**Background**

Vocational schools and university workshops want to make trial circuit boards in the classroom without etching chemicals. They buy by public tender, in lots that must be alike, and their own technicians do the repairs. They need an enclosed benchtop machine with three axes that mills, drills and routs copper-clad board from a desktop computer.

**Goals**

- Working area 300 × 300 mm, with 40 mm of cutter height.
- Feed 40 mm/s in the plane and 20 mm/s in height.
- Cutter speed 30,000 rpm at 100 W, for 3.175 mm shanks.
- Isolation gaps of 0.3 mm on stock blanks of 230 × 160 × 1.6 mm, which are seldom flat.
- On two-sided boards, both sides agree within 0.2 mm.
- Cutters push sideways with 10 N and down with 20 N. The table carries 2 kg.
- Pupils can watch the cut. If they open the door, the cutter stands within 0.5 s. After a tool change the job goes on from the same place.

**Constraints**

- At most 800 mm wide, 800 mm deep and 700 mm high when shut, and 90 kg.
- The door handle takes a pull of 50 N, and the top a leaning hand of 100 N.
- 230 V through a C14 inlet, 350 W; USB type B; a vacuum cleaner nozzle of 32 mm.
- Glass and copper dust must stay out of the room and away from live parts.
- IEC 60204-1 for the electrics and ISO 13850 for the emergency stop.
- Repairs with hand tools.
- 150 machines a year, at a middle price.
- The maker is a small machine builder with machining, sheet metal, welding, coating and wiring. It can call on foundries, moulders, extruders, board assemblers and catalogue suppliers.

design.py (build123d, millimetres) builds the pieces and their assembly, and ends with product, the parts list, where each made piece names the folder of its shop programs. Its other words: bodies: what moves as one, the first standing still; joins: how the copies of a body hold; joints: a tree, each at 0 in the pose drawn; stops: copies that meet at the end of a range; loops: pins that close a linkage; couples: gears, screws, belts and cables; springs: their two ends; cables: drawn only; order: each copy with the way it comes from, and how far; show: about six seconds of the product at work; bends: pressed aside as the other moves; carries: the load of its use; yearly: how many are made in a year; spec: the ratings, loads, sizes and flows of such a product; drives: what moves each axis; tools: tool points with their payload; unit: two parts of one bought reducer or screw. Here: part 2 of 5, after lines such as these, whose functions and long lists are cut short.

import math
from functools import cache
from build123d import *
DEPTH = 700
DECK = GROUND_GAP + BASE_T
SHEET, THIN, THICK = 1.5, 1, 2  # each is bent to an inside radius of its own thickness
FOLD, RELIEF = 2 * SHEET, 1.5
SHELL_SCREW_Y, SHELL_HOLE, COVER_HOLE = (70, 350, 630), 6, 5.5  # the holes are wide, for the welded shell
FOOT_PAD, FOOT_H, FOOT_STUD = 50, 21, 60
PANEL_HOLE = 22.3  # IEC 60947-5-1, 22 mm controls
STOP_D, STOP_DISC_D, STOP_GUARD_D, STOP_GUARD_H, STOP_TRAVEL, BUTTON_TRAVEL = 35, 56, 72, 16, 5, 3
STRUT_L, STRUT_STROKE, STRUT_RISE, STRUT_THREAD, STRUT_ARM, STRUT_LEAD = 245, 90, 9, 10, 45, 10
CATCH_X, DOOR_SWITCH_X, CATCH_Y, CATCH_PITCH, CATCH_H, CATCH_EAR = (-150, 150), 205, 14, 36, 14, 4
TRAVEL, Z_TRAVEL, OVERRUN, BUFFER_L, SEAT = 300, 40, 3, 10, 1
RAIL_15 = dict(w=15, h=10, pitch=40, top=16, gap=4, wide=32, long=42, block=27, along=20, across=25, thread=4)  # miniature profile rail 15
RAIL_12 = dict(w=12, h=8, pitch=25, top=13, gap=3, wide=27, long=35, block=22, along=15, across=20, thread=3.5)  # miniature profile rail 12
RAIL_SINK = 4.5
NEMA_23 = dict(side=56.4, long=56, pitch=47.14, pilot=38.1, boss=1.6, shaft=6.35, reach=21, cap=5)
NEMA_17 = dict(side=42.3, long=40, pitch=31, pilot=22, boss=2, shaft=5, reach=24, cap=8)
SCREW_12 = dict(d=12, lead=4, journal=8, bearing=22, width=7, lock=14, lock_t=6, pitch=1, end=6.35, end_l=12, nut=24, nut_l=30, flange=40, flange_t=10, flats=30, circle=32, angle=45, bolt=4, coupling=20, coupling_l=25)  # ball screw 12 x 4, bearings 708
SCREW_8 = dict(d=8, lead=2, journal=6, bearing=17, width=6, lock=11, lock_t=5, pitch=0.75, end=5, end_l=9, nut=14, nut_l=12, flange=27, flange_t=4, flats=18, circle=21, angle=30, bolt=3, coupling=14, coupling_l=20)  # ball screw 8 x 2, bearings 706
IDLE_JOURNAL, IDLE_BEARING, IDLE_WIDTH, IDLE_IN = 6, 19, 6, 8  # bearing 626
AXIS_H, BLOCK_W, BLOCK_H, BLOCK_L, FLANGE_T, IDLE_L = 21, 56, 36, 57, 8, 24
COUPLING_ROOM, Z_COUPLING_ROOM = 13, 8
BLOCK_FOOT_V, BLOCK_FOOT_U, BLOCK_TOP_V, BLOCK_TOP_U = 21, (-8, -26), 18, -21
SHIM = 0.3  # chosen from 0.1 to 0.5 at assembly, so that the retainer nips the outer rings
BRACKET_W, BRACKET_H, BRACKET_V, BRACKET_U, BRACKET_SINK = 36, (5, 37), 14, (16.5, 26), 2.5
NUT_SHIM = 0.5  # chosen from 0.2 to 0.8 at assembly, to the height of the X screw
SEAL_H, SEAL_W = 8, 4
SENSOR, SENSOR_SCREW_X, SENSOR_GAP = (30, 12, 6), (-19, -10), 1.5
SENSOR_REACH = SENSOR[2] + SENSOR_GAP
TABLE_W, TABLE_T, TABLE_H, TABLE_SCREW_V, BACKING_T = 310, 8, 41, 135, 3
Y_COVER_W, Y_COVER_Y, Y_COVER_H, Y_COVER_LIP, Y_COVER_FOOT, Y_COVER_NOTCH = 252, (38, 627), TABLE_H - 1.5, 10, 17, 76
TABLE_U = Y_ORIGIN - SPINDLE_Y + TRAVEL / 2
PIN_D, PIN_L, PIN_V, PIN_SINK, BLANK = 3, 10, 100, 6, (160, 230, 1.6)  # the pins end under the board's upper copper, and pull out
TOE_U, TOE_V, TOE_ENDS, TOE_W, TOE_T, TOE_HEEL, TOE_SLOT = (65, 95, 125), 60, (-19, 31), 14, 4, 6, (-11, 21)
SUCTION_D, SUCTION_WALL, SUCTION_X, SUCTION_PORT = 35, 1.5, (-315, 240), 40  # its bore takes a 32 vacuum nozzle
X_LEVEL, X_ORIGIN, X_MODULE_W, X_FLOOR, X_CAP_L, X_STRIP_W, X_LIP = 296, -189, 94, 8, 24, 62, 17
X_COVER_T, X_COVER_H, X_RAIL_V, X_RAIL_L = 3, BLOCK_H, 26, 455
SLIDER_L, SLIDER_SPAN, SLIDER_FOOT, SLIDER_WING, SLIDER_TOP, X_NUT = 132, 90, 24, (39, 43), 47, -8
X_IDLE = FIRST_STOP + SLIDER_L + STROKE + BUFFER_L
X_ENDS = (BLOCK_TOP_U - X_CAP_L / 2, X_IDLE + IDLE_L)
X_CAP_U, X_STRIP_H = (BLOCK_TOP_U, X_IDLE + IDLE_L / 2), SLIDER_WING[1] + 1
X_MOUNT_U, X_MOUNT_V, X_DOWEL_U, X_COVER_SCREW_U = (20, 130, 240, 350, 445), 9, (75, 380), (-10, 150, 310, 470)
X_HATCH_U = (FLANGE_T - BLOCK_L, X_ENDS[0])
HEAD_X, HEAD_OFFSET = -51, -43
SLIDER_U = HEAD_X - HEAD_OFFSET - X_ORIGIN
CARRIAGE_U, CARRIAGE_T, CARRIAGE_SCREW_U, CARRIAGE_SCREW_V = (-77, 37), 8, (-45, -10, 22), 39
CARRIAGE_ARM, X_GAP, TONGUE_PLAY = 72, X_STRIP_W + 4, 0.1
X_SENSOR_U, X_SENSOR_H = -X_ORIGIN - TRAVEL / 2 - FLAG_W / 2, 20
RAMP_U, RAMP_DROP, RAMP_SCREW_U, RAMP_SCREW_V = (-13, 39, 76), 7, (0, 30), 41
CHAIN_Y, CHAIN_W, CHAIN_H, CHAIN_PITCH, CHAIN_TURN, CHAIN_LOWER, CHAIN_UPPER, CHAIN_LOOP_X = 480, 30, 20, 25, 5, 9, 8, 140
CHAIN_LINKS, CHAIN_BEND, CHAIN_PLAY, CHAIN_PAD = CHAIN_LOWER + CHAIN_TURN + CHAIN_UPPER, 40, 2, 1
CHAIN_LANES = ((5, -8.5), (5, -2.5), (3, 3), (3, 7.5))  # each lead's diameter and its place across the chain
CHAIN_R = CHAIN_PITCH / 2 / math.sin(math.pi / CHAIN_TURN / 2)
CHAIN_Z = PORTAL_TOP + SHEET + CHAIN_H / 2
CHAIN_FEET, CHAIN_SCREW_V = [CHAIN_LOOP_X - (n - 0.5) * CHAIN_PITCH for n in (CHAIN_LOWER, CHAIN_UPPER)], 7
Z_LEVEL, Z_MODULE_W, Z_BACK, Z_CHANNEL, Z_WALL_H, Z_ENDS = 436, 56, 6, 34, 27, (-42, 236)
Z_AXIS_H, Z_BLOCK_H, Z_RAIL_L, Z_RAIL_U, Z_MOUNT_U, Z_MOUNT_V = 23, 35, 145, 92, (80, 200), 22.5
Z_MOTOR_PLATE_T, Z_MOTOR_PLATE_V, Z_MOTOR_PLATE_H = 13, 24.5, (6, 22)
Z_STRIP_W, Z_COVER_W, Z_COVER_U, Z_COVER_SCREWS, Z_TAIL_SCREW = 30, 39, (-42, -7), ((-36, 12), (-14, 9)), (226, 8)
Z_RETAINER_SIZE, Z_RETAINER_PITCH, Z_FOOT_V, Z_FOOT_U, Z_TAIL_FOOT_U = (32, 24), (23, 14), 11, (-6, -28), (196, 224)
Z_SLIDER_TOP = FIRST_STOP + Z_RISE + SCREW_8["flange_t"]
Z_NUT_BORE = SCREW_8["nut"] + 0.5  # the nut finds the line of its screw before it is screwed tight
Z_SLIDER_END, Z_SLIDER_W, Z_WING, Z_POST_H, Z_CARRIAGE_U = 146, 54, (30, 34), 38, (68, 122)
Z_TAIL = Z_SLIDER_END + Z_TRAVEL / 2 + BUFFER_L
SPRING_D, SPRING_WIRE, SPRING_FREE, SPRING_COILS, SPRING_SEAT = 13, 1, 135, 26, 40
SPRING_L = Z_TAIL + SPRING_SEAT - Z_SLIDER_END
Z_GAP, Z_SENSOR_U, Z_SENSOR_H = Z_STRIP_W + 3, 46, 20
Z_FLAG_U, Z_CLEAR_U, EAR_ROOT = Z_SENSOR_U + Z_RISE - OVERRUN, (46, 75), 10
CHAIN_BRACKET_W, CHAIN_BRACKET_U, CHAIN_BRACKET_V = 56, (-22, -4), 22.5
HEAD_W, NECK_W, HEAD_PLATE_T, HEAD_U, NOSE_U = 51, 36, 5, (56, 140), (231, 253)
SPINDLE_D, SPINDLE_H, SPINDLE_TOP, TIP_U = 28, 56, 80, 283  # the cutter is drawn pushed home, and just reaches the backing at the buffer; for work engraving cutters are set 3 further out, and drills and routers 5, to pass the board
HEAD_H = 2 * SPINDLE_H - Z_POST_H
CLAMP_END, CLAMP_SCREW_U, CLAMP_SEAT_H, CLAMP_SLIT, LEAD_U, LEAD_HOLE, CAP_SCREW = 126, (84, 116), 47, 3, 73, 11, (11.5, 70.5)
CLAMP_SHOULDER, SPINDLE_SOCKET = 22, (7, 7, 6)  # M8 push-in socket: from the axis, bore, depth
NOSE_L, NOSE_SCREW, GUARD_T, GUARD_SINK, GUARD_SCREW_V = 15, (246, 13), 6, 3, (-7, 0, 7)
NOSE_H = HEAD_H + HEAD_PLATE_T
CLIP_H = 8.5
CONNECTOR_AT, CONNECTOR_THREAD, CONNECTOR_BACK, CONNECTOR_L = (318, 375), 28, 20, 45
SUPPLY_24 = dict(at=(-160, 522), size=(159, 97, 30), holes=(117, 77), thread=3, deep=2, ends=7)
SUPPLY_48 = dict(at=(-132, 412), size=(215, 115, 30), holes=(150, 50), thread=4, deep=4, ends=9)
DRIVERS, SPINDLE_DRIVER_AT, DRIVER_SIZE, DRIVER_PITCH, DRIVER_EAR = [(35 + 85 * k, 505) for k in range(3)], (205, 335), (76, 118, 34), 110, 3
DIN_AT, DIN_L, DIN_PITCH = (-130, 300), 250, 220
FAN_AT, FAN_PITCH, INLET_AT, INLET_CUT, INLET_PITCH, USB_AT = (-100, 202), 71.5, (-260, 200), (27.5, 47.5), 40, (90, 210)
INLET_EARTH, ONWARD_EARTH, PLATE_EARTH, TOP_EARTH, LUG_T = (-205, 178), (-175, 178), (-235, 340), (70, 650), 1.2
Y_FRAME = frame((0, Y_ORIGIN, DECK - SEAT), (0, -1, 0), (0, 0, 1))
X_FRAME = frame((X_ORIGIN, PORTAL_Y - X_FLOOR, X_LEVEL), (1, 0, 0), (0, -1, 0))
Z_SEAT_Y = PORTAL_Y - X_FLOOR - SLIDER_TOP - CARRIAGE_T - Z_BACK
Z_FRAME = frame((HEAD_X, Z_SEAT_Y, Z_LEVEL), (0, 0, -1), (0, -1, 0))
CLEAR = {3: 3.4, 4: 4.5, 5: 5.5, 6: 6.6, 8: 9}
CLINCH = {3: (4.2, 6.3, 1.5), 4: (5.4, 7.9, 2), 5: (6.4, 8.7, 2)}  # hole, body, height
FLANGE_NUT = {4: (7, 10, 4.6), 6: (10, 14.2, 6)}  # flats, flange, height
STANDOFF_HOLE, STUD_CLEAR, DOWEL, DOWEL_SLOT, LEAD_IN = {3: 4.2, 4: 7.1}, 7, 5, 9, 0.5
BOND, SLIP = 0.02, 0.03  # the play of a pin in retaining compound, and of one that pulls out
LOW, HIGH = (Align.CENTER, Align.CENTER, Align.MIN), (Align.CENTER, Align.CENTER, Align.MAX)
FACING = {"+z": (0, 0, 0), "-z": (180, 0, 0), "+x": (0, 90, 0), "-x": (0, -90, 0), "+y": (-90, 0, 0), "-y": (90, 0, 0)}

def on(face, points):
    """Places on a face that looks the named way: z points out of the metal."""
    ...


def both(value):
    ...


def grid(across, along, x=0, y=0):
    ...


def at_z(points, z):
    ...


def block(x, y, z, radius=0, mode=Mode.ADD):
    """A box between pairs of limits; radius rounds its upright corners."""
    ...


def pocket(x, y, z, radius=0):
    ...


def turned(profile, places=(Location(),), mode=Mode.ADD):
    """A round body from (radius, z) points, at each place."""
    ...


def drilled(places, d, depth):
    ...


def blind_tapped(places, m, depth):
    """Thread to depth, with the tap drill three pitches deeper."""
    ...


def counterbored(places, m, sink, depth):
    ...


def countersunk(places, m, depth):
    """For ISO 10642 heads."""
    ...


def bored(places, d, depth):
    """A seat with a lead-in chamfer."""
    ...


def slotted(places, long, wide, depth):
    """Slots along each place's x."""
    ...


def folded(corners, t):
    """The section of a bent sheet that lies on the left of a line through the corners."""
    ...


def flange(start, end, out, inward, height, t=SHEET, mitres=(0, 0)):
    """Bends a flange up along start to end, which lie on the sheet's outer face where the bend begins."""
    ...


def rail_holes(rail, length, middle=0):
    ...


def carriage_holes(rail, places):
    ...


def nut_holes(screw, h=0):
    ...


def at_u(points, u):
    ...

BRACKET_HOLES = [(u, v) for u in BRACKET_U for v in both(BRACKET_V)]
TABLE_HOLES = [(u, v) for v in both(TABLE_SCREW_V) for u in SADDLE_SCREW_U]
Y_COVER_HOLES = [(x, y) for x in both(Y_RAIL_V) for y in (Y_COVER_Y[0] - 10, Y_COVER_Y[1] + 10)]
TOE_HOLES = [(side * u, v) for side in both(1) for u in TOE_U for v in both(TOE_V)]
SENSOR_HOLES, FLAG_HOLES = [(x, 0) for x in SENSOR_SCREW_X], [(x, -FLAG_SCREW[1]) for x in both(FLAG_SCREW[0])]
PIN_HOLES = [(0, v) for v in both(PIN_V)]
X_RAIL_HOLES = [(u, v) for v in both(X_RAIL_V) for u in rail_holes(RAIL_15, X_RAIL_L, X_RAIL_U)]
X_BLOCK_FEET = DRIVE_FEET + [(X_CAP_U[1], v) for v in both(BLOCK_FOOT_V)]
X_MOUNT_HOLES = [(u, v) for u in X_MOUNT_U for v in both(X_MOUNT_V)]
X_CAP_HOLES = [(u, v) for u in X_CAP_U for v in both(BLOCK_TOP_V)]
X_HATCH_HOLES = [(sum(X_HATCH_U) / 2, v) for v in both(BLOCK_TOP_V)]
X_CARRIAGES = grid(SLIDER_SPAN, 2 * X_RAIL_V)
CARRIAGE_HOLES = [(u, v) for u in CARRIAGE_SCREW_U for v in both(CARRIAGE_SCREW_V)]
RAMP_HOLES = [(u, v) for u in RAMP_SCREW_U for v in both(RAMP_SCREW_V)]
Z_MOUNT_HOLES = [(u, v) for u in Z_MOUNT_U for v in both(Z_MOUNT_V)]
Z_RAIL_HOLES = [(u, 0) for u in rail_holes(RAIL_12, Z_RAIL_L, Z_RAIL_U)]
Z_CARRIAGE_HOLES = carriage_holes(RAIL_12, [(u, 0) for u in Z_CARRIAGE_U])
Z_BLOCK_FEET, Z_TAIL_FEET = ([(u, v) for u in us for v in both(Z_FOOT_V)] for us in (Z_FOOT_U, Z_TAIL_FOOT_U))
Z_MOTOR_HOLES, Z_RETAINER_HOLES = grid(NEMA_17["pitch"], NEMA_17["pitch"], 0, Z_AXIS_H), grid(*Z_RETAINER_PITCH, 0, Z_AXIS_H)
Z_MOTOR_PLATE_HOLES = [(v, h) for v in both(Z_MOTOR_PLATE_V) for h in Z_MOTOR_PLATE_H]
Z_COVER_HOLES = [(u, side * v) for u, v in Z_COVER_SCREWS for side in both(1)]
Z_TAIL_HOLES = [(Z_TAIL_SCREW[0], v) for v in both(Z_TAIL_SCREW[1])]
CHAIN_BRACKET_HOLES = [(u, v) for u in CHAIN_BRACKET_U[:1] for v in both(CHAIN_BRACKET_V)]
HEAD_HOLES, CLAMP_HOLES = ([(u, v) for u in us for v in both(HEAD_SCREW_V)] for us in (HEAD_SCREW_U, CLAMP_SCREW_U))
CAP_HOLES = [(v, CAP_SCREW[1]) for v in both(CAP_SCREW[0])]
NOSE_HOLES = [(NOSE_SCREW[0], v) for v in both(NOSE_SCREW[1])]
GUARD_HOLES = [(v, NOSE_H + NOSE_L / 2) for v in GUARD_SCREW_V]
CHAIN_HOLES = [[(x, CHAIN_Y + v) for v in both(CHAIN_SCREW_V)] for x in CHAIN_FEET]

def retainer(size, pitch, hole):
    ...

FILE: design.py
@cache
def make_y_cover():
    """A roof over the Y screw and both rails, on two feet; the table runs over it."""
    (front, rear), top, half = Y_COVER_Y, DECK - SEAT + Y_COVER_H, Y_COVER_W / 2 - 2 * THIN
    foot, clear = DECK + THIN, 2 * THIN + RELIEF
    with BuildPart() as part:
        extrude(Plane.YZ * folded([(rear + Y_COVER_FOOT, foot), (rear, foot), (rear, top), (front, top), (front, foot), (front - Y_COVER_FOOT, foot)], THIN), half, both=True)
        for side in both(1):
            flange((side * half, front + clear, top), (side * half, rear - clear, top), (side, 0, 0), (0, 0, -1), Y_COVER_LIP, THIN)
        pocket(both(Y_COVER_NOTCH / 2), (rear - 3 * THIN, DEPTH), (DECK, top))  # for the drive block
        drilled(on("+z", at_z(Y_COVER_HOLES, foot)), COVER_HOLE, THIN)
    return part.part


@cache
def make_table():
    with BuildPart() as part:
        block(both(TABLE_W / 2), both(TABLE_W / 2), (0, TABLE_T), 5)
        countersunk(on("+z", at_z(TABLE_HOLES, TABLE_T)), 5, TABLE_T)
        drilled(on("+z", at_z(TOE_HOLES, TABLE_T)), 5, TABLE_T)
        drilled(on("+z", at_z(PIN_HOLES, TABLE_T)), PIN_D + 0.05, PIN_SINK)
    return part.part


@cache
def make_backing_sheet():
    with BuildPart() as part:
        block(both(TABLE_W / 2), both(TABLE_W / 2), (0, BACKING_T), 5)
        drilled(on("+z", at_z(PIN_HOLES, BACKING_T)), PIN_D + 0.2, BACKING_T)
        drilled(on("+z", at_z(TOE_HOLES, BACKING_T)), CLEAR[5], BACKING_T)
    return part.part


@cache
def make_board_clamp():
    """About its screw: the toe presses on the copper and the heel on the backing, so that it is insulated from the table."""
    top = BLANK[2] + TOE_T
    with BuildPart() as part:
        block(TOE_ENDS, both(TOE_W / 2), (BLANK[2], top))
        block((TOE_ENDS[1] - TOE_HEEL, TOE_ENDS[1]), both(TOE_W / 2), (0, BLANK[2]))
        slotted([Pos(sum(TOE_SLOT) / 2, 0, top)], TOE_SLOT[1] - TOE_SLOT[0], CLEAR[5], top)
    return part.part


# ==== X module
@cache
def make_x_base():
    half = X_MODULE_W / 2 - X_COVER_T
    with BuildPart() as part:
        block(X_ENDS, both(half), (-X_FLOOR, 0))
        block((0, X_IDLE), both(X_RAIL_V - RAIL_15["w"] / 2), (0, SEAT))  # the shoulder for rails and end blocks
        drilled(on("+z", at_z(X_RAIL_HOLES, 0)), 3, X_FLOOR)
        drilled(on("+z", at_z(X_MOUNT_HOLES, SEAT)), 5, X_FLOOR + SEAT)
        drilled([Pos(X_DOWEL_U[0], 0, SEAT)], DOWEL + SLIP, X_FLOOR + SEAT)
        slotted([Pos(X_DOWEL_U[1], 0, SEAT)], DOWEL_SLOT, DOWEL + SLIP, X_FLOOR + SEAT)
        countersunk(on("-z", at_z(X_BLOCK_FEET, -X_FLOOR)), 5, X_FLOOR)
        for face, v in (("-y", -half), ("+y", half)):
            blind_tapped(on(face, [(u, v, -X_FLOOR / 2) for u in X_COVER_SCREW_U]), 3, 6)
    return part.part


def x_side_cover(side):
    """An angle whose short leg is the bright lip beside the strip."""
    outer = side * X_MODULE_W / 2
    face = "+y" if side > 0 else "-y"
    with BuildPart() as part:
        block(X_ENDS, (outer, outer - side * X_COVER_T), (-X_FLOOR, X_COVER_H))
        block(X_ENDS, (outer, outer - side * X_LIP), (X_COVER_H - X_COVER_T, X_COVER_H))
        drilled(on(face, [(u, outer, -X_FLOOR / 2) for u in X_COVER_SCREW_U]), CLEAR[3], X_COVER_T)
        if side < 0:
            drilled(on(face, [(X_SENSOR_U + u, outer, X_SENSOR_H) for u in SENSOR_SCREW_X]), 3, X_COVER_T)
    return part.part


@cache
def make_x_upper_cover():
    return x_side_cover(1)


@cache
def make_x_lower_cover():
    return x_side_cover(-1)


@cache
def make_x_slider():
    """Its wings reach out between the lips and the strip, and fold the pile seals aside as they pass."""
    ends, seat, waist, roof = both(SLIDER_L / 2), RAIL_15["top"], X_MODULE_W / 2 - X_LIP - 1, BRACKET_H[1] + NUT_SHIM
    with BuildPart() as part:
        block(ends, both(X_MODULE_W / 2 - X_COVER_T - 1), (seat, SLIDER_FOOT))
        block(ends, both(waist), (SLIDER_FOOT, SLIDER_WING[0]))
        block(ends, both(X_MODULE_W / 2 - 1), (SLIDER_WING[0], SLIDER_TOP))
        pocket(ends, both(X_GAP / 2), (SLIDER_WING[1], SLIDER_TOP))
        pocket(ends, both(SCREW_12["d"] / 2 + 1), (seat, AXIS_H + SCREW_12["d"] / 2 + 1.5))
        pocket(both(24), both(SCREW_12["flange"] / 2 + 1.5), (seat, roof), 4.5)
        counterbored(on("+z", at_z(carriage_holes(RAIL_15, X_CARRIAGES), SLIDER_TOP)), 3, SLIDER_TOP - seat - 5, SLIDER_TOP)
        bracket = on("+z", [(X_NUT + u, v, SLIDER_WING[1]) for u, v in BRACKET_HOLES])
        drilled(bracket, 8.5, BRACKET_SINK)
        drilled(bracket, 4.8, SLIDER_WING[1] - roof)  # wide, so that the bracket finds the line of the screw
        drilled(on("+z", at_z(CARRIAGE_HOLES, SLIDER_TOP)), 4, SLIDER_TOP - SLIDER_WING[0])
    return part.part


@cache
def make_x_strip():  # it lies flat and the slider reaches round it
    with BuildPart() as part:
        block(X_ENDS, both(X_STRIP_W / 2), (0, THIN), 1)
        drilled(on("+z", at_z(X_CAP_HOLES, THIN)), CLEAR[4], THIN)
    return part.part


def strip_clamp(thickness):
    with BuildPart() as part:
        block(both(X_CAP_L / 2), both(X_MODULE_W / 2), (0, thickness), 1)
        drilled(on("+z", [(0, v, thickness) for v in both(BLOCK_TOP_V)]), CLEAR[4], thickness)
    return part.part


@cache
def make_x_strip_seat():
    return strip_clamp(X_STRIP_H - BLOCK_H)


@cache
def make_x_end_cap():
    return strip_clamp(THICK)


@cache
def make_x_coupling_cover():
    with BuildPart() as part:
        block((X_HATCH_U[0] + 0.5, X_HATCH_U[1] - 0.5), both(BLOCK_W / 2), (0, THICK), 1)
        drilled(on("+z", at_z(X_HATCH_HOLES, THICK)), CLEAR[3], THICK)
    return part.part


def z_to_carriage(points):
    return [(HEAD_OFFSET + v, Z_LEVEL - u - X_LEVEL) for u, v in points]


X_FLAG = Pos(HEAD_OFFSET, -X_MODULE_W / 2 - SENSOR_REACH, 0)


@cache
def make_carriage_plate():
    """A tongue squares it on the slider and a shoulder squares the Z module on it, which is screwed to its arms from behind"""
    (left, shoulder), top = (HEAD_OFFSET + d for d in both(Z_MODULE_W / 2)), CARRIAGE_T + SEAT
    with BuildPart() as part:
        block(CARRIAGE_U, both(X_MODULE_W / 2), (0, top))
        block((left, shoulder), both(CARRIAGE_ARM), (0, top))
        fillet([e for e in part.edges().filter_by(Axis.Z) if e.center().X in (left, shoulder) and abs(e.center().Y) < CARRIAGE_ARM], 4.5)
        block(CARRIAGE_U, both((X_GAP - TONGUE_PLAY) / 2), (-SEAT, 0))
        pocket((CARRIAGE_U[0], shoulder), both(CARRIAGE_ARM), (CARRIAGE_T, top))
        pocket(CARRIAGE_U, (X_MODULE_W / 2, CARRIAGE_ARM), (CARRIAGE_T, top))
        pocket(CARRIAGE_U, (-X_MODULE_W / 2, -CARRIAGE_ARM), (CARRIAGE_T, top))
        counterbored(on("+z", at_z(CARRIAGE_HOLES, top)), 4, 4.5 + SEAT, top)
        drilled(on("+z", at_z(RAMP_HOLES, top)), 3, top)
        drilled([X_FLAG * Pos(u, v, top) for u, v in FLAG_HOLES], 3, top)
        drilled(on("+z", at_z(z_to_carriage(Z_MOUNT_HOLES), top)), CLEAR[4], top)
    return part.part


@cache
def make_slider_cover():
    with BuildPart() as part:
        extrude(Plane.XZ * folded([(RAMP_U[0], 0), (RAMP_U[1], 0), (RAMP_U[2], -RAMP_DROP)], THIN), X_MODULE_W / 2, both=True)
        drilled(on("+z", at_z(RAMP_HOLES, THIN)), CLEAR[3], THIN)
    return part.part


# ==== Z module
@cache
def make_z_channel():
    half = Z_MODULE_W / 2
    with BuildPart() as part:
        block(Z_ENDS, both(half), (-Z_BACK, Z_WALL_H))
        pocket(Z_ENDS, both(Z_CHANNEL / 2), (SEAT, Z_WALL_H))
        pocket([Z_RAIL_U + d for d in both(Z_RAIL_L / 2 + 6)], both(RAIL_12["w"] / 2 + 0.05), (0, SEAT), 5.5)  # the rail's seat
        drilled(on("+z", at_z(Z_RAIL_HOLES, 0)), 3, Z_BACK)
        countersunk(on("-z", at_z(Z_BLOCK_FEET + Z_TAIL_FEET, -Z_BACK)), 4, Z_BACK + SEAT)
        blind_tapped(on("-z", at_z(CHAIN_BRACKET_HOLES + Z_MOUNT_HOLES, -Z_BACK)), 4, 10)
        blind_tapped(on("-x", at_u(Z_MOTOR_PLATE_HOLES, Z_ENDS[0])), 3, 8)
        for face, v in (("-y", -half), ("+y", half)):
            blind_tapped(on(face, [(Z_SENSOR_U + u, v, Z_SENSOR_H) for u in SENSOR_SCREW_X]), 3, 6)
    return part.part


@cache
def make_z_bearing_block():
    pair = 2 * SCREW_8["width"]
    with BuildPart() as part:
        block((Z_ENDS[0], 0), both(Z_CHANNEL / 2 - 0.1), (SEAT, Z_BLOCK_H))
        pocket((Z_ENDS[0] - 10, -pair - 3), both(Z_COUPLING_ROOM), (Z_AXIS_H - Z_COUPLING_ROOM, Z_BLOCK_H), 4.5)
        bored(on("+x", [(0, 0, Z_AXIS_H)]), SCREW_8["bearing"], pair + SHIM)
        drilled(on("+x", [(0, 0, Z_AXIS_H)]), 14, pair + 8)
        blind_tapped(on("+x", at_u(Z_RETAINER_HOLES, 0)), 3, 6)
        blind_tapped(on("-z", at_z(Z_BLOCK_FEET, SEAT)), 4, 6)
        blind_tapped(on("+z", at_z(Z_COVER_HOLES, Z_BLOCK_H)), 3, 6)
    return part.part


@cache
def make_z_bearing_retainer():
    return retainer(Z_RETAINER_SIZE, Z_RETAINER_PITCH, 12)


@cache
def make_z_motor_plate():
    top = Z_ENDS[0] - Z_MOTOR_PLATE_T
    with BuildPart() as part:
        block((top, Z_ENDS[0]), both(Z_MODULE_W / 2), (-Z_BACK, Z_AXIS_H + 21))
        bored(on("-x", [(top, 0, Z_AXIS_H)]), NEMA_17["pilot"] + 0.05, Z_MOTOR_PLATE_T)
        counterbored(on("+x", at_u(Z_MOTOR_HOLES, Z_ENDS[0])), 3, 5, Z_MOTOR_PLATE_T)
        drilled(on("-x", at_u(Z_MOTOR_PLATE_HOLES, top)), CLEAR[3], Z_MOTOR_PLATE_T)
    return part.part


@cache
def make_z_tail_block():
    """Closes the channel and seats the return spring."""
    with BuildPart() as part:
        block((Z_TAIL, Z_ENDS[1]), both(Z_CHANNEL / 2 - 0.1), (SEAT, Z_BLOCK_H))
        bored(on("-x", [(Z_TAIL, 0, Z_AXIS_H)]), SPRING_D + 1, SPRING_SEAT)
        blind_tapped(on("-z", at_z(Z_TAIL_FEET, SEAT)), 4, 6)
        blind_tapped(on("+z", at_z(Z_TAIL_HOLES, Z_BLOCK_H)), 3, 6)
    return part.part


@cache
def make_z_slider():
    ends, seat, half = (Z_SLIDER_TOP, Z_SLIDER_END), RAIL_12["top"], Z_SLIDER_W / 2
    with BuildPart() as part:
        block(ends, both(Z_CHANNEL / 2 - 1), (seat, Z_WING[0]))
        block(ends, both(half), (Z_WING[0], Z_POST_H))
        pocket(ends, both(Z_GAP / 2), (Z_WING[1], Z_POST_H))
        bored(on("-x", [(Z_SLIDER_TOP, 0, Z_AXIS_H)]), Z_NUT_BORE, SCREW_8["nut_l"] + 1)
        drilled(on("-x", [(Z_SLIDER_TOP, 0, Z_AXIS_H)]), 9.5, Z_SLIDER_END - Z_SLIDER_TOP)
        blind_tapped(on("-x", at_u(nut_holes(SCREW_8, Z_AXIS_H), Z_SLIDER_TOP)), 3, 7)
        counterbored(on("+z", at_z(Z_CARRIAGE_HOLES, Z_WING[1])), 3, Z_WING[1] - seat - 5, Z_WING[1])
        drilled(on("+z", at_z(CLAMP_HOLES, Z_POST_H)), 4, Z_POST_H - Z_WING[0])
    return part.part


@cache
def make_z_strip():  # it lies flat and the slider reaches round it
    with BuildPart() as part:
        block(Z_ENDS, both(Z_STRIP_W / 2), (0, THIN), 1)
        drilled(on("+z", at_z(Z_COVER_HOLES + Z_TAIL_HOLES, THIN)), CLEAR[3], THIN)
        pocket((Z_ENDS[0] + 3, -2 * SCREW_8["width"] - 3), both(Z_COUPLING_ROOM - 1), (0, THIN), 2)  # a window to the coupling, under its cover
    return part.part


@cache
def make_coupling_cover():
    with BuildPart() as part:
        block(Z_COVER_U, both(Z_COVER_W / 2), (0, THICK), 1)
        drilled(on("+z", at_z(Z_COVER_HOLES, THICK)), CLEAR[3], THICK)
    return part.part


CHAIN_ARM_U = Z_LEVEL - (CHAIN_Z + 2 * CHAIN_R - CHAIN_H / 2 - CHAIN_PAD)


@cache
def make_chain_bracket():
    reach = Z_SEAT_Y - CHAIN_Y - CHAIN_W / 2
    with BuildPart() as part:
        extrude(Plane.XZ * folded([(CHAIN_ARM_U + THICK, reach), (CHAIN_ARM_U + THICK, -Z_BACK), (CHAIN_BRACKET_U[0] - 10, -Z_BACK)], THICK), CHAIN_BRACKET_W / 2 + 2, both=True)
        drilled(on("+z", at_z(CHAIN_BRACKET_HOLES, -Z_BACK)), CLEAR[4], THICK)
        drilled(on("-x", [(CHAIN_ARM_U, x - HEAD_X, Z_SEAT_Y - y) for x, y in CHAIN_HOLES[1]]), CLEAR[3], THICK)
    return part.part

# ==== Head
@cache
def make_spindle_clamp():
    """Slit on the right; the head plate's two right-hand screws draw it shut. Its tongue lines it up with the slider, and the spindle stands against a shoulder."""
    jaw = SPINDLE_H - CLAMP_SLIT / 2
    with BuildPart() as part:
        block((HEAD_U[0], CLAMP_END), both(HEAD_W / 2), (Z_POST_H, HEAD_H))
        block((HEAD_U[0], CLAMP_END), both((Z_GAP - TONGUE_PLAY) / 2), (Z_POST_H - SEAT, Z_POST_H))
        bored(on("+x", [(CLAMP_END, 0, SPINDLE_H)]), SPINDLE_D, CLAMP_END - SPINDLE_TOP)
        drilled(on("+x", [(CLAMP_END, 0, SPINDLE_H)]), CLAMP_SHOULDER, CLAMP_END - HEAD_U[0])
        pocket((HEAD_U[0], CLAMP_END), (0, HEAD_W), (jaw, jaw + CLAMP_SLIT))
        drilled(on("+y", [(LEAD_U, HEAD_W / 2, SPINDLE_H)]), LEAD_HOLE, HEAD_W / 2)
        counterbored(on("+z", at_z(CLAMP_HOLES, HEAD_H)), 4, HEAD_H - CLAMP_SEAT_H, HEAD_H)
        drilled(on("+z", at_z(HEAD_HOLES, HEAD_H)), CLEAR[4], HEAD_H - jaw)
        drilled(on("+z", at_z(HEAD_HOLES, jaw)), 4, jaw - Z_POST_H)
        blind_tapped(on("-x", at_u(CAP_HOLES, HEAD_U[0])), 3, 6)
    return part.part


@cache
def make_head_plate():
    with BuildPart() as part:
        block(HEAD_U, both(HEAD_W / 2), (0, HEAD_PLATE_T))
        block((HEAD_U[1], NOSE_U[1]), both(NECK_W / 2), (0, HEAD_PLATE_T))
        fillet([e for e in part.edges().filter_by(Axis.Z) if abs(e.center().X - HEAD_U[1]) < 0.1 and abs(e.center().Y) < NECK_W / 2 + 0.1], 3.5)
        drilled(on("+z", at_z(HEAD_HOLES, HEAD_PLATE_T)), CLEAR[4], HEAD_PLATE_T)
        drilled(on("+z", at_z(NOSE_HOLES, HEAD_PLATE_T)), CLEAR[3], HEAD_PLATE_T)
    return part.part


@cache
def make_head_cap():
    """Closes the top of the clamp and the front of the slider; its ears are the flags of the two Z switches."""
    front, reach, root = Z_POST_H + 0.5, Z_MODULE_W / 2 + SENSOR_REACH, (Z_SLIDER_TOP, Z_SLIDER_TOP + EAR_ROOT)
    low, high = (Z_SENSOR_H + d for d in both(SENSOR[1] / 2))
    edge = high + 2
    with BuildPart() as part:
        extrude(Plane.XZ * folded([(Z_SLIDER_TOP, front), (HEAD_U[0], front), (HEAD_U[0], NOSE_H)], THIN), HEAD_W / 2, both=True)
        block(root, both(reach - THIN), (front, front + THIN))
        for side in both(1):
            flange(*((u, side * (reach - THIN), front + THIN) for u in root), (0, side, 0), (0, 0, -1), front + THIN - edge, THIN)
        block((Z_CLEAR_U[0], root[1]), (-reach, -reach - THIN), (high, edge))
        block(Z_CLEAR_U, (-reach, -reach - THIN), (low, high))  # seen while cutters and drills are above the screws of the board clamps
        block((root[1], Z_FLAG_U), (reach, reach + THIN), (edge, front - 3))
        block((Z_FLAG_U, Z_FLAG_U + EAR_ROOT), (reach, reach + THIN), (low, front - 3))  # seen at the top only
        drilled(on("+x", at_u(CAP_HOLES, HEAD_U[0])), CLEAR[3], THIN)
    return part.part


@cache
def make_nose_collar():
    with BuildPart() as part:
        block(NOSE_U, both(NECK_W / 2), (Z_POST_H + 1, HEAD_H))
        bored(on("-x", [(NOSE_U[0], 0, SPINDLE_H)]), SPINDLE_D, NOSE_U[1] - NOSE_U[0])
        blind_tapped(on("+z", at_z(NOSE_HOLES, HEAD_H)), 3, 6)
    return part.part


@cache
def make_nose_block():
    with BuildPart() as part:
        block(NOSE_U, both(NECK_W / 2), (NOSE_H, NOSE_H + NOSE_L))
        drilled(on("+z", at_z(NOSE_HOLES, NOSE_H + NOSE_L)), CLEAR[3], NOSE_L)
        counterbored(on("-x", at_u(GUARD_HOLES, NOSE_U[0])), 3, GUARD_SINK, NOSE_U[1] - NOSE_U[0])
    return part.part


@cache
def make_chip_guard():
    """The dark lip under the nose block; behind it the shaft's flats are open to the collet spanners."""
    with BuildPart() as part:
        block((NOSE_U[1], NOSE_U[1] + GUARD_T), both(NECK_W / 2), (HEAD_H - 4, NOSE_H + NOSE_L - 1))
        drilled(on("-x", at_u(GUARD_HOLES, NOSE_U[1])), 3, GUARD_T)
    return part.part


@cache
def make_return_spring():
    """The room that its coils take"""
    with BuildPart() as part:
        ring(SPRING_D, SPRING_D - 2 * SPRING_WIRE, 0, SPRING_L)
    return part.part


# ==== Bought parts
def ring(outer, inner, low, high, mode=Mode.ADD):
    turned([(inner / 2, low), (outer / 2, low), (outer / 2, high), (inner / 2, high)], mode=mode)


def hexagon(flats, low, high, mode=Mode.ADD):
    corners = [(flats / math.sqrt(3) * math.cos(k * math.pi / 3), flats / math.sqrt(3) * math.sin(k * math.pi / 3), low) for k in range(6)]
    extrude(Face(Wire.make_polygon(corners)), high - low, dir=(0, 0, 1), mode=mode)


@cache
def make_ring(outer, inner, low, high):
    with BuildPart() as part:
        ring(outer, inner, low, high)
    return part.part


@cache
def make_screw(standard, m, length):
    shank = [(m / 2, 0.12 * m - length), (0.38 * m, -length), (0, -length)]
    head, key = {3: 5.5, 4: 7, 5: 8.5, 8: 13}[m] / 2, {3: 2.5, 4: 3, 5: 4, 8: 6}[m]
    top, outline = {
        "ISO4762": (m, [(head - 0.1 * m, m), (head, 0.9 * m), (head, 0), (m / 2, 0)]),
        "ISO7380": (0.55 * m, [(0.42 * m, 0.55 * m), (0.72 * m, 0.38 * m), (0.95 * m, 0.09 * m), (0.95 * m, 0), (m / 2, 0)]),
        "ISO10642": (0, [(1.12 * m, 0), (m / 2, -0.62 * m)]),
    }[standard]
    with BuildPart() as part:
        turned([(0, top), *outline, *shank])
        hexagon(key if standard == "ISO4762" else 0.62 * m, top - 0.4 * m, top, Mode.SUBTRACT)
    return part.part


@cache
def make_nut(m, flats, height):
    with BuildPart() as part:
        hexagon(flats, 0, height)
        drilled([Pos(0, 0, height)], m, height)
    return part.part


@cache
def make_nylon_nut(m):
    flats, body, height = {3: (5.5, 2.4, 4), 4: (7, 3.2, 5)}[m]
    with BuildPart() as part:
        hexagon(flats, 0, body)
        turned([(0, body), (0.47 * flats, body), (0.4 * flats, height), (0, height)])
        drilled([Pos(0, 0, height)], m, height)
    return part.part


@cache
def make_flange_nut(m):
    flats, rim, height = FLANGE_NUT[m]
    with BuildPart() as part:
        turned([(0, 0), (rim / 2, 0), (rim / 2, 0.2 * m), (0.48 * flats, 0.4 * m), (0, 0.4 * m)])
        hexagon(flats, 0, height)
        drilled([Pos(0, 0, height)], m, height)
    return part.part


@cache
def make_clinch_nut(m):
    hole, body, height = CLINCH[m]
    with BuildPart() as part:
        turned([(m / 2, -0.9), (hole / 2, -0.9), (hole / 2, 0), (body / 2, 0), (body / 2, height), (m / 2, height)])
    return part.part


@cache
def make_weld_stud(length):
    with BuildPart() as part:
        turned([(0, 0), (2.75, 0), (2.75, 1), (2, 1), (2, length), (0, length)])
    return part.part


@cache
def make_dowel(d, length):
    with BuildPart() as part:
        turned([(0, 0), (d / 2 - 0.3, 0), (d / 2, 0.5), (d / 2, length - 0.5), (d / 2 - 0.3, length), (0, length)])
    return part.part


@cache
def make_rivet():
    grip = SHEET + THIN
    with BuildPart() as part:
        turned([(0.8, 0.9), (2, 0.7), (3, 0), (1.5, 0), (1.5, -grip), (2.2, -grip), (2.2, -grip - 1.5), (0.8, -grip - 2.5)])
    return part.part


@cache
def make_shoulder_screw():
    with BuildPart() as part:
        turned([(0, 17.5), (6.5, 17.5), (6.5, 12), (3.99, 12), (3.99, 0), (3, 0), (3, -11), (0, -11)])
        hexagon(4, 14, 17.5, Mode.SUBTRACT)
    return part.part


@cache
def make_foot_stud():
    with BuildPart() as part:
        turned([(0, FOOT_STUD), (3.3, FOOT_STUD), (4, FOOT_STUD - 0.7), (4, 0), (3.5, 0), (3.5, -10), (0, -10)])
        hexagon(10, -5, 0)
        with Locations((0, 0, -12)):
            Sphere(6)
    return part.part


@cache
def make_foot_pad():
    with BuildPart() as part:
        turned([(0, -FOOT_H), (FOOT_PAD / 2, -FOOT_H), (FOOT_PAD / 2, 4 - FOOT_H), (FOOT_PAD / 2 - 2, 5.5 - FOOT_H), (11, -11), (9, -9), (0, -9)])
        with Locations((0, 0, -12)):
            Sphere(6.05, mode=Mode.SUBTRACT)
    return part.part


def rail_section(rail, play):
    w, waist, h = rail["w"] / 2 + play, 0.42 * rail["w"] + play, rail["h"]
    half = [(w, -play), (w, 0.45 * h), (waist, 0.58 * h), (waist, 0.68 * h), (w, 0.8 * h), (w, h + play)]
    return Face(Wire.make_polygon([(0, y, z) for y, z in half + [(-y, z) for y, z in half[::-1]]]))


@cache
def make_rail(size, length):
    rail = {12: RAIL_12, 15: RAIL_15}[size]
    with BuildPart() as part:
        extrude(rail_section(rail, 0), length / 2, both=True)
        holes = on("+z", [(u, 0, rail["h"]) for u in rail_holes(rail, length)])
        drilled(holes, 3.5, rail["h"])
        drilled(holes, 6, RAIL_SINK)
    return part.part


@cache
def make_rail_carriage(size):
    rail = {12: RAIL_12, 15: RAIL_15}[size]
    with BuildPart() as part:
        block(both(rail["block"] / 2), both(rail["wide"] / 2), (rail["gap"], rail["top"]))
        block(both(rail["long"] / 2), both(rail["wide"] / 2 - 0.5), (rail["gap"], rail["top"] - 0.6))
        extrude(rail_section(rail, 0.03), rail["long"], both=True, mode=Mode.SUBTRACT)
        drilled(on("+z", at_z(carriage_holes(rail, [(0, 0)]), rail["top"])), 3, rail["thread"])
    return part.part


SCREWS = {12: SCREW_12, 8: SCREW_8}


def journal_end(screw):
    return -2 * screw["width"] - screw["lock_t"] - 2


@cache
def make_ball_screw(size, thread, floating):
    """Along z from the fixed bearings' shoulder; the ball track is drawn at its major diameter"""
    s = SCREWS[size]
    r, j, end, tail = s["d"] / 2, s["journal"] / 2, journal_end(s), IDLE_JOURNAL / 2
    groove = thread + IDLE_WIDTH
    far = [(tail, thread), (tail, groove), (2.85, groove), (2.85, groove + 0.8), (tail, groove + 0.8), (tail, groove + 3), (0, groove + 3)] if floating else [(0, thread)]
    with BuildPart() as part:
        turned([(0, end - s["end_l"]), (s["end"] / 2, end - s["end_l"]), (s["end"] / 2, end), (j, end), (j, 0), (r - 0.3, 0), (r, 0.3), (r, thread - 1.2), (r - 1.2, thread), *far])
    return part.part


@cache
def make_ball_nut(size):
    s = SCREWS[size]
    with BuildPart() as part:
        ring(s["flange"], s["d"] + 0.06, -s["flange_t"], 0)
        block(both(s["flange"]), both(s["flats"] / 2), both(s["flange"]), mode=Mode.INTERSECT)
        ring(s["nut"] - 0.02, s["d"] + 0.06, 0, s["nut_l"])
        drilled(on("+z", at_z(nut_holes(s), 0)), CLEAR[s["bolt"]], s["flange_t"])
    return part.part


@cache
def make_bearing_ring(bore, outside, width, outer):
    split, shield = bore + 0.32 * (outside - bore), outside - 0.3 * (outside - bore)
    with BuildPart() as part:
        if outer:
            ring(outside, split + 0.06, 0, width)
            for z in (0, width - 0.3):
                ring(shield, 0, z, z + 0.3, Mode.SUBTRACT)
        else:
            ring(split, bore, 0, width)
    return part.part


@cache
def make_lock_nut(size):
    s = SCREWS[size]
    with BuildPart() as part:
        turned([(s["journal"] / 2, 0), (s["journal"] / 2 + 2, 0), (s["lock"] / 2, 1), (s["lock"] / 2, s["lock_t"]), (s["journal"] / 2, s["lock_t"])])
        with PolarLocations(s["lock"] / 2, 4):
            Box(2, 2.5, 3 * s["lock_t"], mode=Mode.SUBTRACT)
    return part.part


@cache
def make_coupling(size):
    """Two slit clamp hubs with a flexing middle; the hubs' screws are drawn as their sockets only"""
    s = SCREWS[size]
    r, length = s["coupling"] / 2, s["coupling_l"]
    with BuildPart() as part:
        ring(2 * r, s["end"], 0, length)
        for z in (0.4, 0.5, 0.6):
            ring(2 * r, 2 * r - 4, z * length - 0.3, z * length + 0.3, Mode.SUBTRACT)
        for z in (0, 0.68 * length):
            pocket((0, r), both(0.4), (z, z + 0.32 * length))
            drilled(on("+y", [(0.6 * r, r, z + 0.16 * length)]), 0.45 * r, 0.6 * r)
    return part.part


MOTORS, MOTOR_PLUG_H, PLUG_GRIP = {23: NEMA_23, 17: NEMA_17}, 5, 0.04


def motor_socket(motor):
    """On the rear cap."""
    return Location((0, motor["side"] / 2 + 6, 5 - motor["long"]), FACING["+y"])


@cache
def make_motor_plug():
    with BuildPart() as part:
        block(both(6.5), both((5 + PLUG_GRIP) / 2), (-5, 0))
        block(both(7.5), both(3.5), (0, MOTOR_PLUG_H), 1)
    return part.part


@cache
def make_motor(size):
    m = MOTORS[size]
    half, corners = m["side"] / 2, grid(m["pitch"], m["pitch"])
    with BuildPart() as part:
        block(both(half), both(half), (-m["cap"], 0), 4)
        block(both(half - 0.3), both(half - 0.3), (10 - m["long"], -m["cap"]), 8)
        block(both(half), both(half), (-m["long"], 10 - m["long"]), 4)
        ring(m["pilot"], 0, 0, m["boss"])
        drilled([Pos(0, 0, m["boss"])], m["shaft"] + 0.1, m["long"] - 5)
        ring(0.55 * m["side"] + 0.2, 0, 11.9 - m["long"], -m["cap"] - 1.9, Mode.SUBTRACT)
        if size == 23:
            drilled(on("+z", at_z(corners, 0)), 5, m["cap"])
            for x, y in corners:
                pocket((x - 4.8 * math.copysign(1, x), 2 * x), (y - 4.8 * math.copysign(1, y), 2 * y), (-m["long"], -m["cap"]), 4.5)
        else:
            drilled(on("+z", at_z(corners, 0)), 3, 4.5)
        with Locations(motor_socket(m)):
            Box(16, 8, 6, align=HIGH)
            Box(13, 5, 5, align=HIGH, mode=Mode.SUBTRACT)
    return part.part


@cache
def make_motor_rotor(size):
    m = MOTORS[size]
    with BuildPart() as part:
        ring(m["shaft"], 0, 8 - m["long"], m["reach"])
        ring(0.55 * m["side"], 0, 12 - m["long"], -m["cap"] - 2)
        pocket(both(m["shaft"]), (m["shaft"] / 2 - 0.5, m["shaft"]), (m["reach"] - 15, m["reach"]))
    return part.part


SPINDLE_L, COLLET_L, COLLET_NOSE, CUTTER_D, CUTTER_L = NOSE_U[1] - SPINDLE_TOP, 7, 14, 3.175, 38
CUTTER_OUT, SPINDLE_PLUG = TIP_U - NOSE_U[1], (20, 25)


@cache
def make_spindle():
    """z points at the work from the end of the case; its socket looks sideways from the top."""
    r, (seat, bore, deep) = SPINDLE_D / 2 - 0.005, SPINDLE_SOCKET
    with BuildPart() as part:
        turned([(0, -SPINDLE_L), (r - 1, -SPINDLE_L), (r, 1 - SPINDLE_L), (r, -0.5), (r - 0.5, 0), (5.55, 0), (5.55, -69.9), (8.1, -69.9), (8.1, -140.1), (0, -140.1)])
        block(both(seat), both(6), (-SPINDLE_L - 2 * (SPINDLE_TOP - LEAD_U), -SPINDLE_L), 1)
        drilled(on("+x", [(seat, 0, LEAD_U - NOSE_U[1])]), bore, deep)
    return part.part


@cache
def make_spindle_plug():
    """Pushed in along -z; the lead leaves along x."""
    (_, bore, deep), (arm, elbow) = SPINDLE_SOCKET, SPINDLE_PLUG
    with BuildPart() as part:
        turned([(0, 0.5 - deep), (bore / 2, 0.5 - deep), (bore / 2, 0), (4.5, 0), (4.5, elbow + 4), (3.5, elbow + 5), (0, elbow + 5)])
        turned([(0, 0), (4, 0), (4, arm - 6), (3, arm), (0, arm)], on("+x", [(0, 0, elbow)]))
    return part.part


@cache
def make_spindle_rotor():
    with BuildPart() as part:
        turned([(0, -140), (8, -140), (8, -70), (5.5, -70), (5.5, COLLET_L - 1), (6.5, COLLET_L - 1), (6.5, COLLET_NOSE), (5.5, COLLET_NOSE), (3.95, COLLET_NOSE - 11), (2, COLLET_NOSE - 11), (2, -8), (0, -8)])  # ER11 taper, 8 degrees
        for side in both(1):
            pocket(both(6), (side * 4.5, side * 6), (1, COLLET_L - 2))
    return part.part


@cache
def make_collet():
    with BuildPart() as part:
        turned([(CUTTER_D / 2, -11), (3.95, -11), (5.5, 0), (5.5, 2), (4, 4.5), (CUTTER_D / 2, 4.5)])
        with PolarLocations(0, 2, 0, 180):
            Box(12, 0.3, 16, mode=Mode.SUBTRACT)
    return part.part


@cache
def make_collet_nut():
    with BuildPart() as part:
        turned([(6.5, -7), (8, -7), (8, 3), (6.5, 5), (4, 5), (4, 4.5), (5.5, 2), (6.5, 2)])
        for side in both(1):
            pocket(both(8), (side * 7.3, side * 9), (-3, 5))
    return part.part


@cache
def make_cutter():
    with BuildPart() as part:
        turned([(0, -CUTTER_L), (CUTTER_D / 2, -CUTTER_L), (CUTTER_D / 2, -5.5), (0.1, 0), (0, 0)])
        pocket((0.05, CUTTER_D), both(CUTTER_D), (-7, 0))  # ground to half its thickness, which leaves the cutting edge
    return part.part


@cache
def make_blank():
    with BuildPart() as part:
        block(both(BLANK[0] / 2), both(BLANK[1] / 2), (0, BLANK[2]))
        drilled(on("+z", at_z(PIN_HOLES, BLANK[2])), PIN_D + 0.05, BLANK[2])
    return part.part


@cache
def make_chain_link(foot=0):
    """Outer cheeks with an eye at the origin, inner cheeks with a pin one pitch on. An end link has one bar, drilled, on the side of its foot, and a comb that grips the leads."""
    half, high = CHAIN_W / 2, CHAIN_H / 2
    with BuildPart() as part:
        for side in both(1):
            block((0, CHAIN_PITCH - high - 0.2), (side * (half - 1.5), side * half), both(high))
            block((high + 0.2, CHAIN_PITCH), (side * (half - 3), side * (half - 1.6)), both(high))
            block((high + 0.2, CHAIN_PITCH - high - 0.2), (side * (half - 3), side * half), both(high))
            with Locations(*on("+y" if side > 0 else "-y", [(0, side * half, 0)])):
                Cylinder(high - 0.1, 1.5, align=HIGH)
                Cylinder(2.5, 1.5, align=HIGH, mode=Mode.SUBTRACT)
            with Locations(*on("+y" if side > 0 else "-y", [(CHAIN_PITCH, side * (half - 3), 0)])):
                Cylinder(high - 0.1, 1.4, align=LOW)
                Cylinder(2.45, 2.4, align=LOW)
            if side != -foot:
                block([CHAIN_PITCH / 2 + d for d in both(6)], both(half - 3), (side * (high - 2), side * (high + CHAIN_PAD * (foot > 0))))
        if foot:
            drilled(on("+z", [(CHAIN_PITCH / 2, v, CHAIN_H) for v in both(CHAIN_SCREW_V)]), CLEAR[3], 2 * CHAIN_H)
            comb, wide = (CHAIN_PITCH + 3, half - 3) if foot > 0 else (-7, half - 1.5)
            block((comb, comb + 4), both(wide), both(5))
            for d, lane in CHAIN_LANES:
                drilled(on("+x", [(comb + 4, lane, 0)]), d, 4)
    return part.part


@cache
def make_sensor():
    """A flat proximity switch on two screws; it senses along +z, at the disc over its origin."""
    long, wide, thick = SENSOR
    with BuildPart() as part:
        block((wide / 2 - long, wide / 2), both(wide / 2), (0, thick), 1)
        counterbored(on("+z", at_z(SENSOR_HOLES, thick)), 3, 3, thick)
        drilled([Pos(0, 0, thick)], 8, 0.2)
    return part.part


@cache
def make_pile_seal(ends, wing, side):
    """Its foot sticks to the edge of a housing, and its pile leans in to the cover strip; where the slider's wing stands, the pile is folded flat."""
    section = [(0, 0), (SEAL_W, 0), (SEAL_W, 0.8), (1.5, 0.8), (-1.5, SEAL_H), (-3, SEAL_H), (0, 0.8)]
    with BuildPart() as part:
        with BuildSketch(Plane.YZ.offset(ends[0])):
            Polygon(*[(side * v, h) for v, h in section[::side]], align=None)
        extrude(amount=ends[1] - ends[0])
        pocket(wing, both(SEAL_W), (2, SEAL_H))
    return part.part


def ball_socket(way):
    with Locations(Location((0, 0, 0), FACING[way])):
        Cylinder(4, 16, align=LOW)
    ring(13, 0, -2.4, 5.6)
    Sphere(4.05, mode=Mode.SUBTRACT)


@cache
def make_ball_stud():
    with BuildPart() as part:
        hexagon(8, 0, 3)
        ring(4.3, 0, 3, STRUT_RISE)
        ring(6, 0, -STRUT_THREAD, 0)
        with Locations((0, 0, STRUT_RISE)):
            Sphere(4)
    return part.part


@cache
def make_strut_tube():
    with BuildPart() as part:
        ball_socket("+x")
        turned([(0, 16), (5.5, 16), (7.5, 18), (7.5, 135), (6.5, 136), (3.05, 136), (3.05, 124), (6.1, 124), (6.1, 20), (0, 20)], on("+x", [(0, 0, 0)]))
    return part.part


@cache
def make_strut_rod():
    piston = STRUT_L - 124  # it meets the guide when the rod is fully out
    with BuildPart() as part:
        ball_socket("-x")
        turned([(0, 16), (3, 16), (3, piston), (6, piston), (6, piston + 6), (0, piston + 6)], on("-x", [(0, 0, 0)]))
    return part.part


@cache
def make_sill_unit(set_back):
    """A magnetic catch, or the door switch, which stands back from the door; slots set them to it."""
    with BuildPart() as part:
        block(both(CATCH_PITCH / 2 - 5), (SHEET + set_back - CATCH_Y, 8), (0, CATCH_H))
        block(both(CATCH_PITCH / 2 + 5), both(6), (0, CATCH_EAR), 2)
        with BuildSketch():
            with GridLocations(CATCH_PITCH, 1, 2, 1):
                SlotOverall(6, CLEAR[3], rotation=90)
        extrude(amount=CATCH_EAR, mode=Mode.SUBTRACT)
    return part.part


@cache
def make_control_body(bezel, height, bore, depth):
    """A 22 mm panel control from its bezel to its screw terminals."""
    with BuildPart() as part:
        turned([(0, -depth), (11, -depth), (11, 0), (bezel / 2, 0), (bezel / 2, height - 1), (bezel / 2 - 1, height), (0, height)])
        if bore:
            ring(bore + 0.2, 0, -4, height, Mode.SUBTRACT)
            ring(bore + 1.4, 0, -4, 3, Mode.SUBTRACT)
        for side in both(1):
            pocket((side * 2, side * 12), both(4), (-depth, 7 - depth))
    return part.part


@cache
def make_contact_block():
    with BuildPart() as part:
        block(both(15), both(19), (-48, -18), 2)
        ring(22, 0, -30, -18, Mode.SUBTRACT)
        drilled(on("-z", at_z(grid(12, 28), -48)), 6, 4)
    return part.part


@cache
def make_control_nut():
    with BuildPart() as part:
        ring(29, 22, -5, 0)
        with PolarLocations(15, 12):
            Cylinder(1.5, 10, mode=Mode.SUBTRACT)
    return part.part


@cache
def make_lamp():
    with BuildPart() as part:
        ring(25, 0, 3, 12)
        fillet(part.edges().group_by(Axis.Z)[-1], 3.5)
        add(make_control_body(27, 3, 0, 42))
    return part.part


def plunger(d, travel, top):
    turned([(0, travel - 4), (d / 2 + 0.6, travel - 4), (d / 2 + 0.6, 3), (d / 2, 3), (d / 2, top), (0, top)])


@cache
def make_button_cap():
    with BuildPart() as part:
        plunger(19, BUTTON_TRAVEL, 14)
        fillet(part.edges().group_by(Axis.Z)[-1], 1.5)
    return part.part


@cache
def make_selector_knob():
    with BuildPart() as part:
        plunger(19, 0, 11)
        ring(23, 0, 10.2, 14)
        with Locations(Pos(0, 0, 14) * Rot(0, 0, 45)):
            Box(6, 21, 7, align=LOW)
    return part.part


@cache
def make_stop_head():
    with BuildPart() as part:
        ring(STOP_D, 0, 20, 34)
        fillet(part.edges().group_by(Axis.Z)[-1], 6)
        plunger(18, STOP_TRAVEL, 20)
    return part.part


@cache
def make_stop_guard():
    r = STOP_GUARD_D / 2
    with BuildPart() as part:
        turned([(PANEL_HOLE / 2, 0), (r - 6, 0), (r, STOP_GUARD_H), (r - 2, STOP_GUARD_H), (r - 7.5, 1), (PANEL_HOLE / 2, 1)])
    return part.part


def power_supply(supply):
    long, wide, high = supply["size"]
    with BuildPart() as part:
        block((17 - long / 2, long / 2), both(wide / 2), (0, high))
        block((-long / 2, 17 - long / 2), both(wide / 2), (0, 8))
        block((2 - long / 2, 16 - long / 2), both(5 * supply["ends"]), (8, 18))
        drilled(on("+z", [(9 - long / 2, 9.5 * (k - supply["ends"] // 2), 18) for k in range(supply["ends"])]), 7, 3)
        with Locations((8, 0, high)):
            with GridLocations(10, 1, int(long / 10) - 4, 1):
                Box(3, wide - 24, 2, mode=Mode.SUBTRACT)
        drilled(on("-z", at_z(grid(*supply["holes"]), 0)), supply["thread"], supply["deep"] + 2)
    return part.part


@cache
def make_supply_24():
    return power_supply(SUPPLY_24)


@cache
def make_supply_48():
    return power_supply(SUPPLY_48)


@cache
def make_driver():
    wide, long, high = DRIVER_SIZE
    with BuildPart() as part:
        block(both(wide / 2), both(long / 2), (0, DRIVER_EAR))
        block((12 - wide / 2, wide / 2), both(long / 2 - 10), (DRIVER_EAR, high))
        for ends in ((-46, -8), (8, 46)):  # keyed plugs for power and motor, and for the signals
            block((-wide / 2, 12 - wide / 2), ends, (12, 26))
        with Locations((12, 0, high)):
            with GridLocations(6, 1, 8, 1):
                Box(3, long, 12, mode=Mode.SUBTRACT)
        drilled(on("+z", [(0, b, DRIVER_EAR) for b in both(DRIVER_PITCH / 2)]), CLEAR[4], DRIVER_EAR)
    return part.part


@cache
def make_mounting_rail():
    with BuildPart() as part:  # EN 60715, 35 x 7.5
        block(both(DIN_L / 2), both(13.5), (0, 7.5))
        block(both(DIN_L / 2), both(17.5), (6.5, 7.5))
        pocket(both(DIN_L / 2), both(12.5), (1, 7.5))
        drilled(on("+z", [(a, 0, 1) for a in both(DIN_PITCH / 2)]), CLEAR[4], 1)
    return part.part


@cache
def make_rail_unit(wide, long, high, step):
    """A housing that clips on the mounting rail, with a row of terminals at each end."""
    with BuildPart() as part:
        block(both(wide / 2), both(long / 2), (4, step))
        block(both(wide / 2), both(long / 2 - 12), (step, high))
        pocket(both(wide), both(17.55), (6.45, 7.5))
        pocket(both(wide), both(16.9), (4, 6.45))
        drilled(on("+z", [(6 * (k - (wide // 6 - 1) / 2), b, step) for k in range(int(wide // 6)) for b in both(long / 2 - 6)]), 4, 3)
    return part.part


@cache
def make_inlet():
    with BuildPart() as part:
        block(both(15.5), both(25.75), (0, 3), 2)
        block(both(25), both(6), (0, 3), 5)
        block(both(INLET_CUT[0] / 2 - 0.2), both(INLET_CUT[1] / 2 - 0.2), (-26, 0), 2)
        pocket(both(12), (-22, -5), (-13, 3), 2)
        for x, y in ((-7, -15), (0, -11), (7, -15)):
            block((x - 1, x + 1), (y - 2, y + 2), (-13, -1))
        block(both(10), (7, 21), (3, 6), 1)
        block(both(11), (-3, 4), (3, 4), 1)
        countersunk(on("+z", [(a, 0, 3) for a in both(INLET_PITCH / 2)]), 3, 3)
    return part.part


@cache
def make_usb_socket():
    with BuildPart() as part:
        turned([(0, -28), (11, -28), (11, 0), (13.5, 0), (13.5, 3), (0, 3)])
        pocket(both(4.2), both(3.9), (-8, 3))  # USB type B
    return part.part


@cache
def make_fan_frame():
    with BuildPart() as part:
        block(both(40), both(40), (0, 25), 4)
        ring(76.4, 0, 0, 25, Mode.SUBTRACT)
        with PolarLocations(0, 2, 45, 180):
            Box(78, 4, 3, align=LOW)
        ring(35, 3.1, 0, 3)
        ring(8, 3.1, 3, 14)
        drilled(on("+z", at_z(grid(FAN_PITCH, FAN_PITCH), 25)), 4.3, 25)
    return part.part


@cache
def make_fan_rotor():
    with BuildPart() as part:
        turned([(0, 1), (1.5, 1), (1.5, 14.1), (15, 14.1), (15, 4), (17.5, 4), (17.5, 23), (0, 23)])
        with Locations(*[Rot(0, 0, 360 * k / 7) * Pos(26, 0, 13.5) * Rot(50, 0, 0) for k in range(7)]):
            Box(20, 20, 1.2)
    return part.part


@cache
def make_fan_filter():
    with BuildPart() as part:
        block(both(42), both(42), (0, 4), 4)
        with GridLocations(6, 1, 11, 1):
            Box(4, 60, 8, mode=Mode.SUBTRACT)
        drilled(on("+z", at_z(grid(FAN_PITCH, FAN_PITCH), 4)), CLEAR[4], 4)
    return part.part


@cache
def make_grommet(hole, bore, outside):
    """The sheet lies under z = 0; the tapered nose is pushed through it."""
    r, waist, rim, lip, barb, nose = bore / 2, hole / 2, outside / 2, 2, 0.7, 3
    with BuildPart() as part:
        turned([(r, lip), (rim, lip), (rim, 0), (waist, 0), (waist, -SHEET), (waist + barb, -SHEET), (waist - barb, -SHEET - nose), (r, -SHEET - nose)])
    return part.part


@cache
def make_tube_plug():
    """The tube squeezes its shank."""
    shank = SUCTION_D / 2 - SUCTION_WALL + 0.4
    with BuildPart() as part:
        turned([(0, 4), (SUCTION_D / 2 - 1.5, 4), (SUCTION_D / 2, 2.5), (SUCTION_D / 2, 0), (shank, 0), (shank, -11), (shank - 1, -13), (shank - 3, -13), (shank - 3, 0), (0, 0)])
    return part.part


@cache
def make_machine_socket():
    """The sheet lies under z = 0; the contacts aren't drawn"""
    r = CONNECTOR_THREAD / 2
    with BuildPart() as part:
        turned([(0, 3), (11, 3), (11, 15), (r, 15), (r, 3), (r + 5, 3), (r + 5, 0), (r, 0), (r, -CONNECTOR_BACK), (0, -CONNECTOR_BACK)])
        block(both(1), (9.5, 12), (3, 15))  # the key
    return part.part


@cache
def make_machine_plug():
    r = CONNECTOR_THREAD / 2
    with BuildPart() as part:
        turned([(0, 4), (10.9, 4), (10.9, 15), (r, 15), (r, 5), (r + 4, 5), (r + 4, 20), (r + 2, 22), (r + 2, CONNECTOR_L - 2), (r, CONNECTOR_L), (0, CONNECTOR_L)])
        pocket(both(1.1), (9.4, 11), (4, 15))
    return part.part


@cache
def make_lug(m):
    """It lies on a washer, 1 over its origin."""
    with BuildPart() as part:
        ring(2 * m, m + 0.3, 1, 1 + LUG_T)
        block((m - 1, 12), both(2), (1, 1 + LUG_T))
        block((8, 16), both(2), (1, 5), 1)
    return part.part


@cache
def make_cable_clip():
    """Stuck to a wall at z = 0; the lead runs along x."""
    with BuildPart() as part:
        block(both(9), both(8), (0, 1.5), 2)
        block(both(3), both(4.5), (1.5, CLIP_H + 4.5))
        drilled(on("+x", [(3, 0, CLIP_H)]), 6.2, 6)
        pocket(both(3), both(1), (CLIP_H, CLIP_H + 4.5))
    return part.part


# ==== Where everything stands
ALONG_U = Location(Plane((0, 0, 0), (0, 1, 0), (1, 0, 0)))  # a part's z along the axis and its x across
TABLE = Y_FRAME * Pos(TABLE_U, 0, 0)
SLIDER = X_FRAME * Pos(SLIDER_U, 0, 0)
Y_SHAFT, X_SHAFT, Z_SHAFT = (axis * Pos(0, 0, h) * ALONG_U for axis, h in ((Y_FRAME, AXIS_H), (X_FRAME, AXIS_H), (Z_FRAME, Z_AXIS_H)))
SPINDLE = Z_FRAME * Pos(NOSE_U[1], 0, SPINDLE_H) * ALONG_U
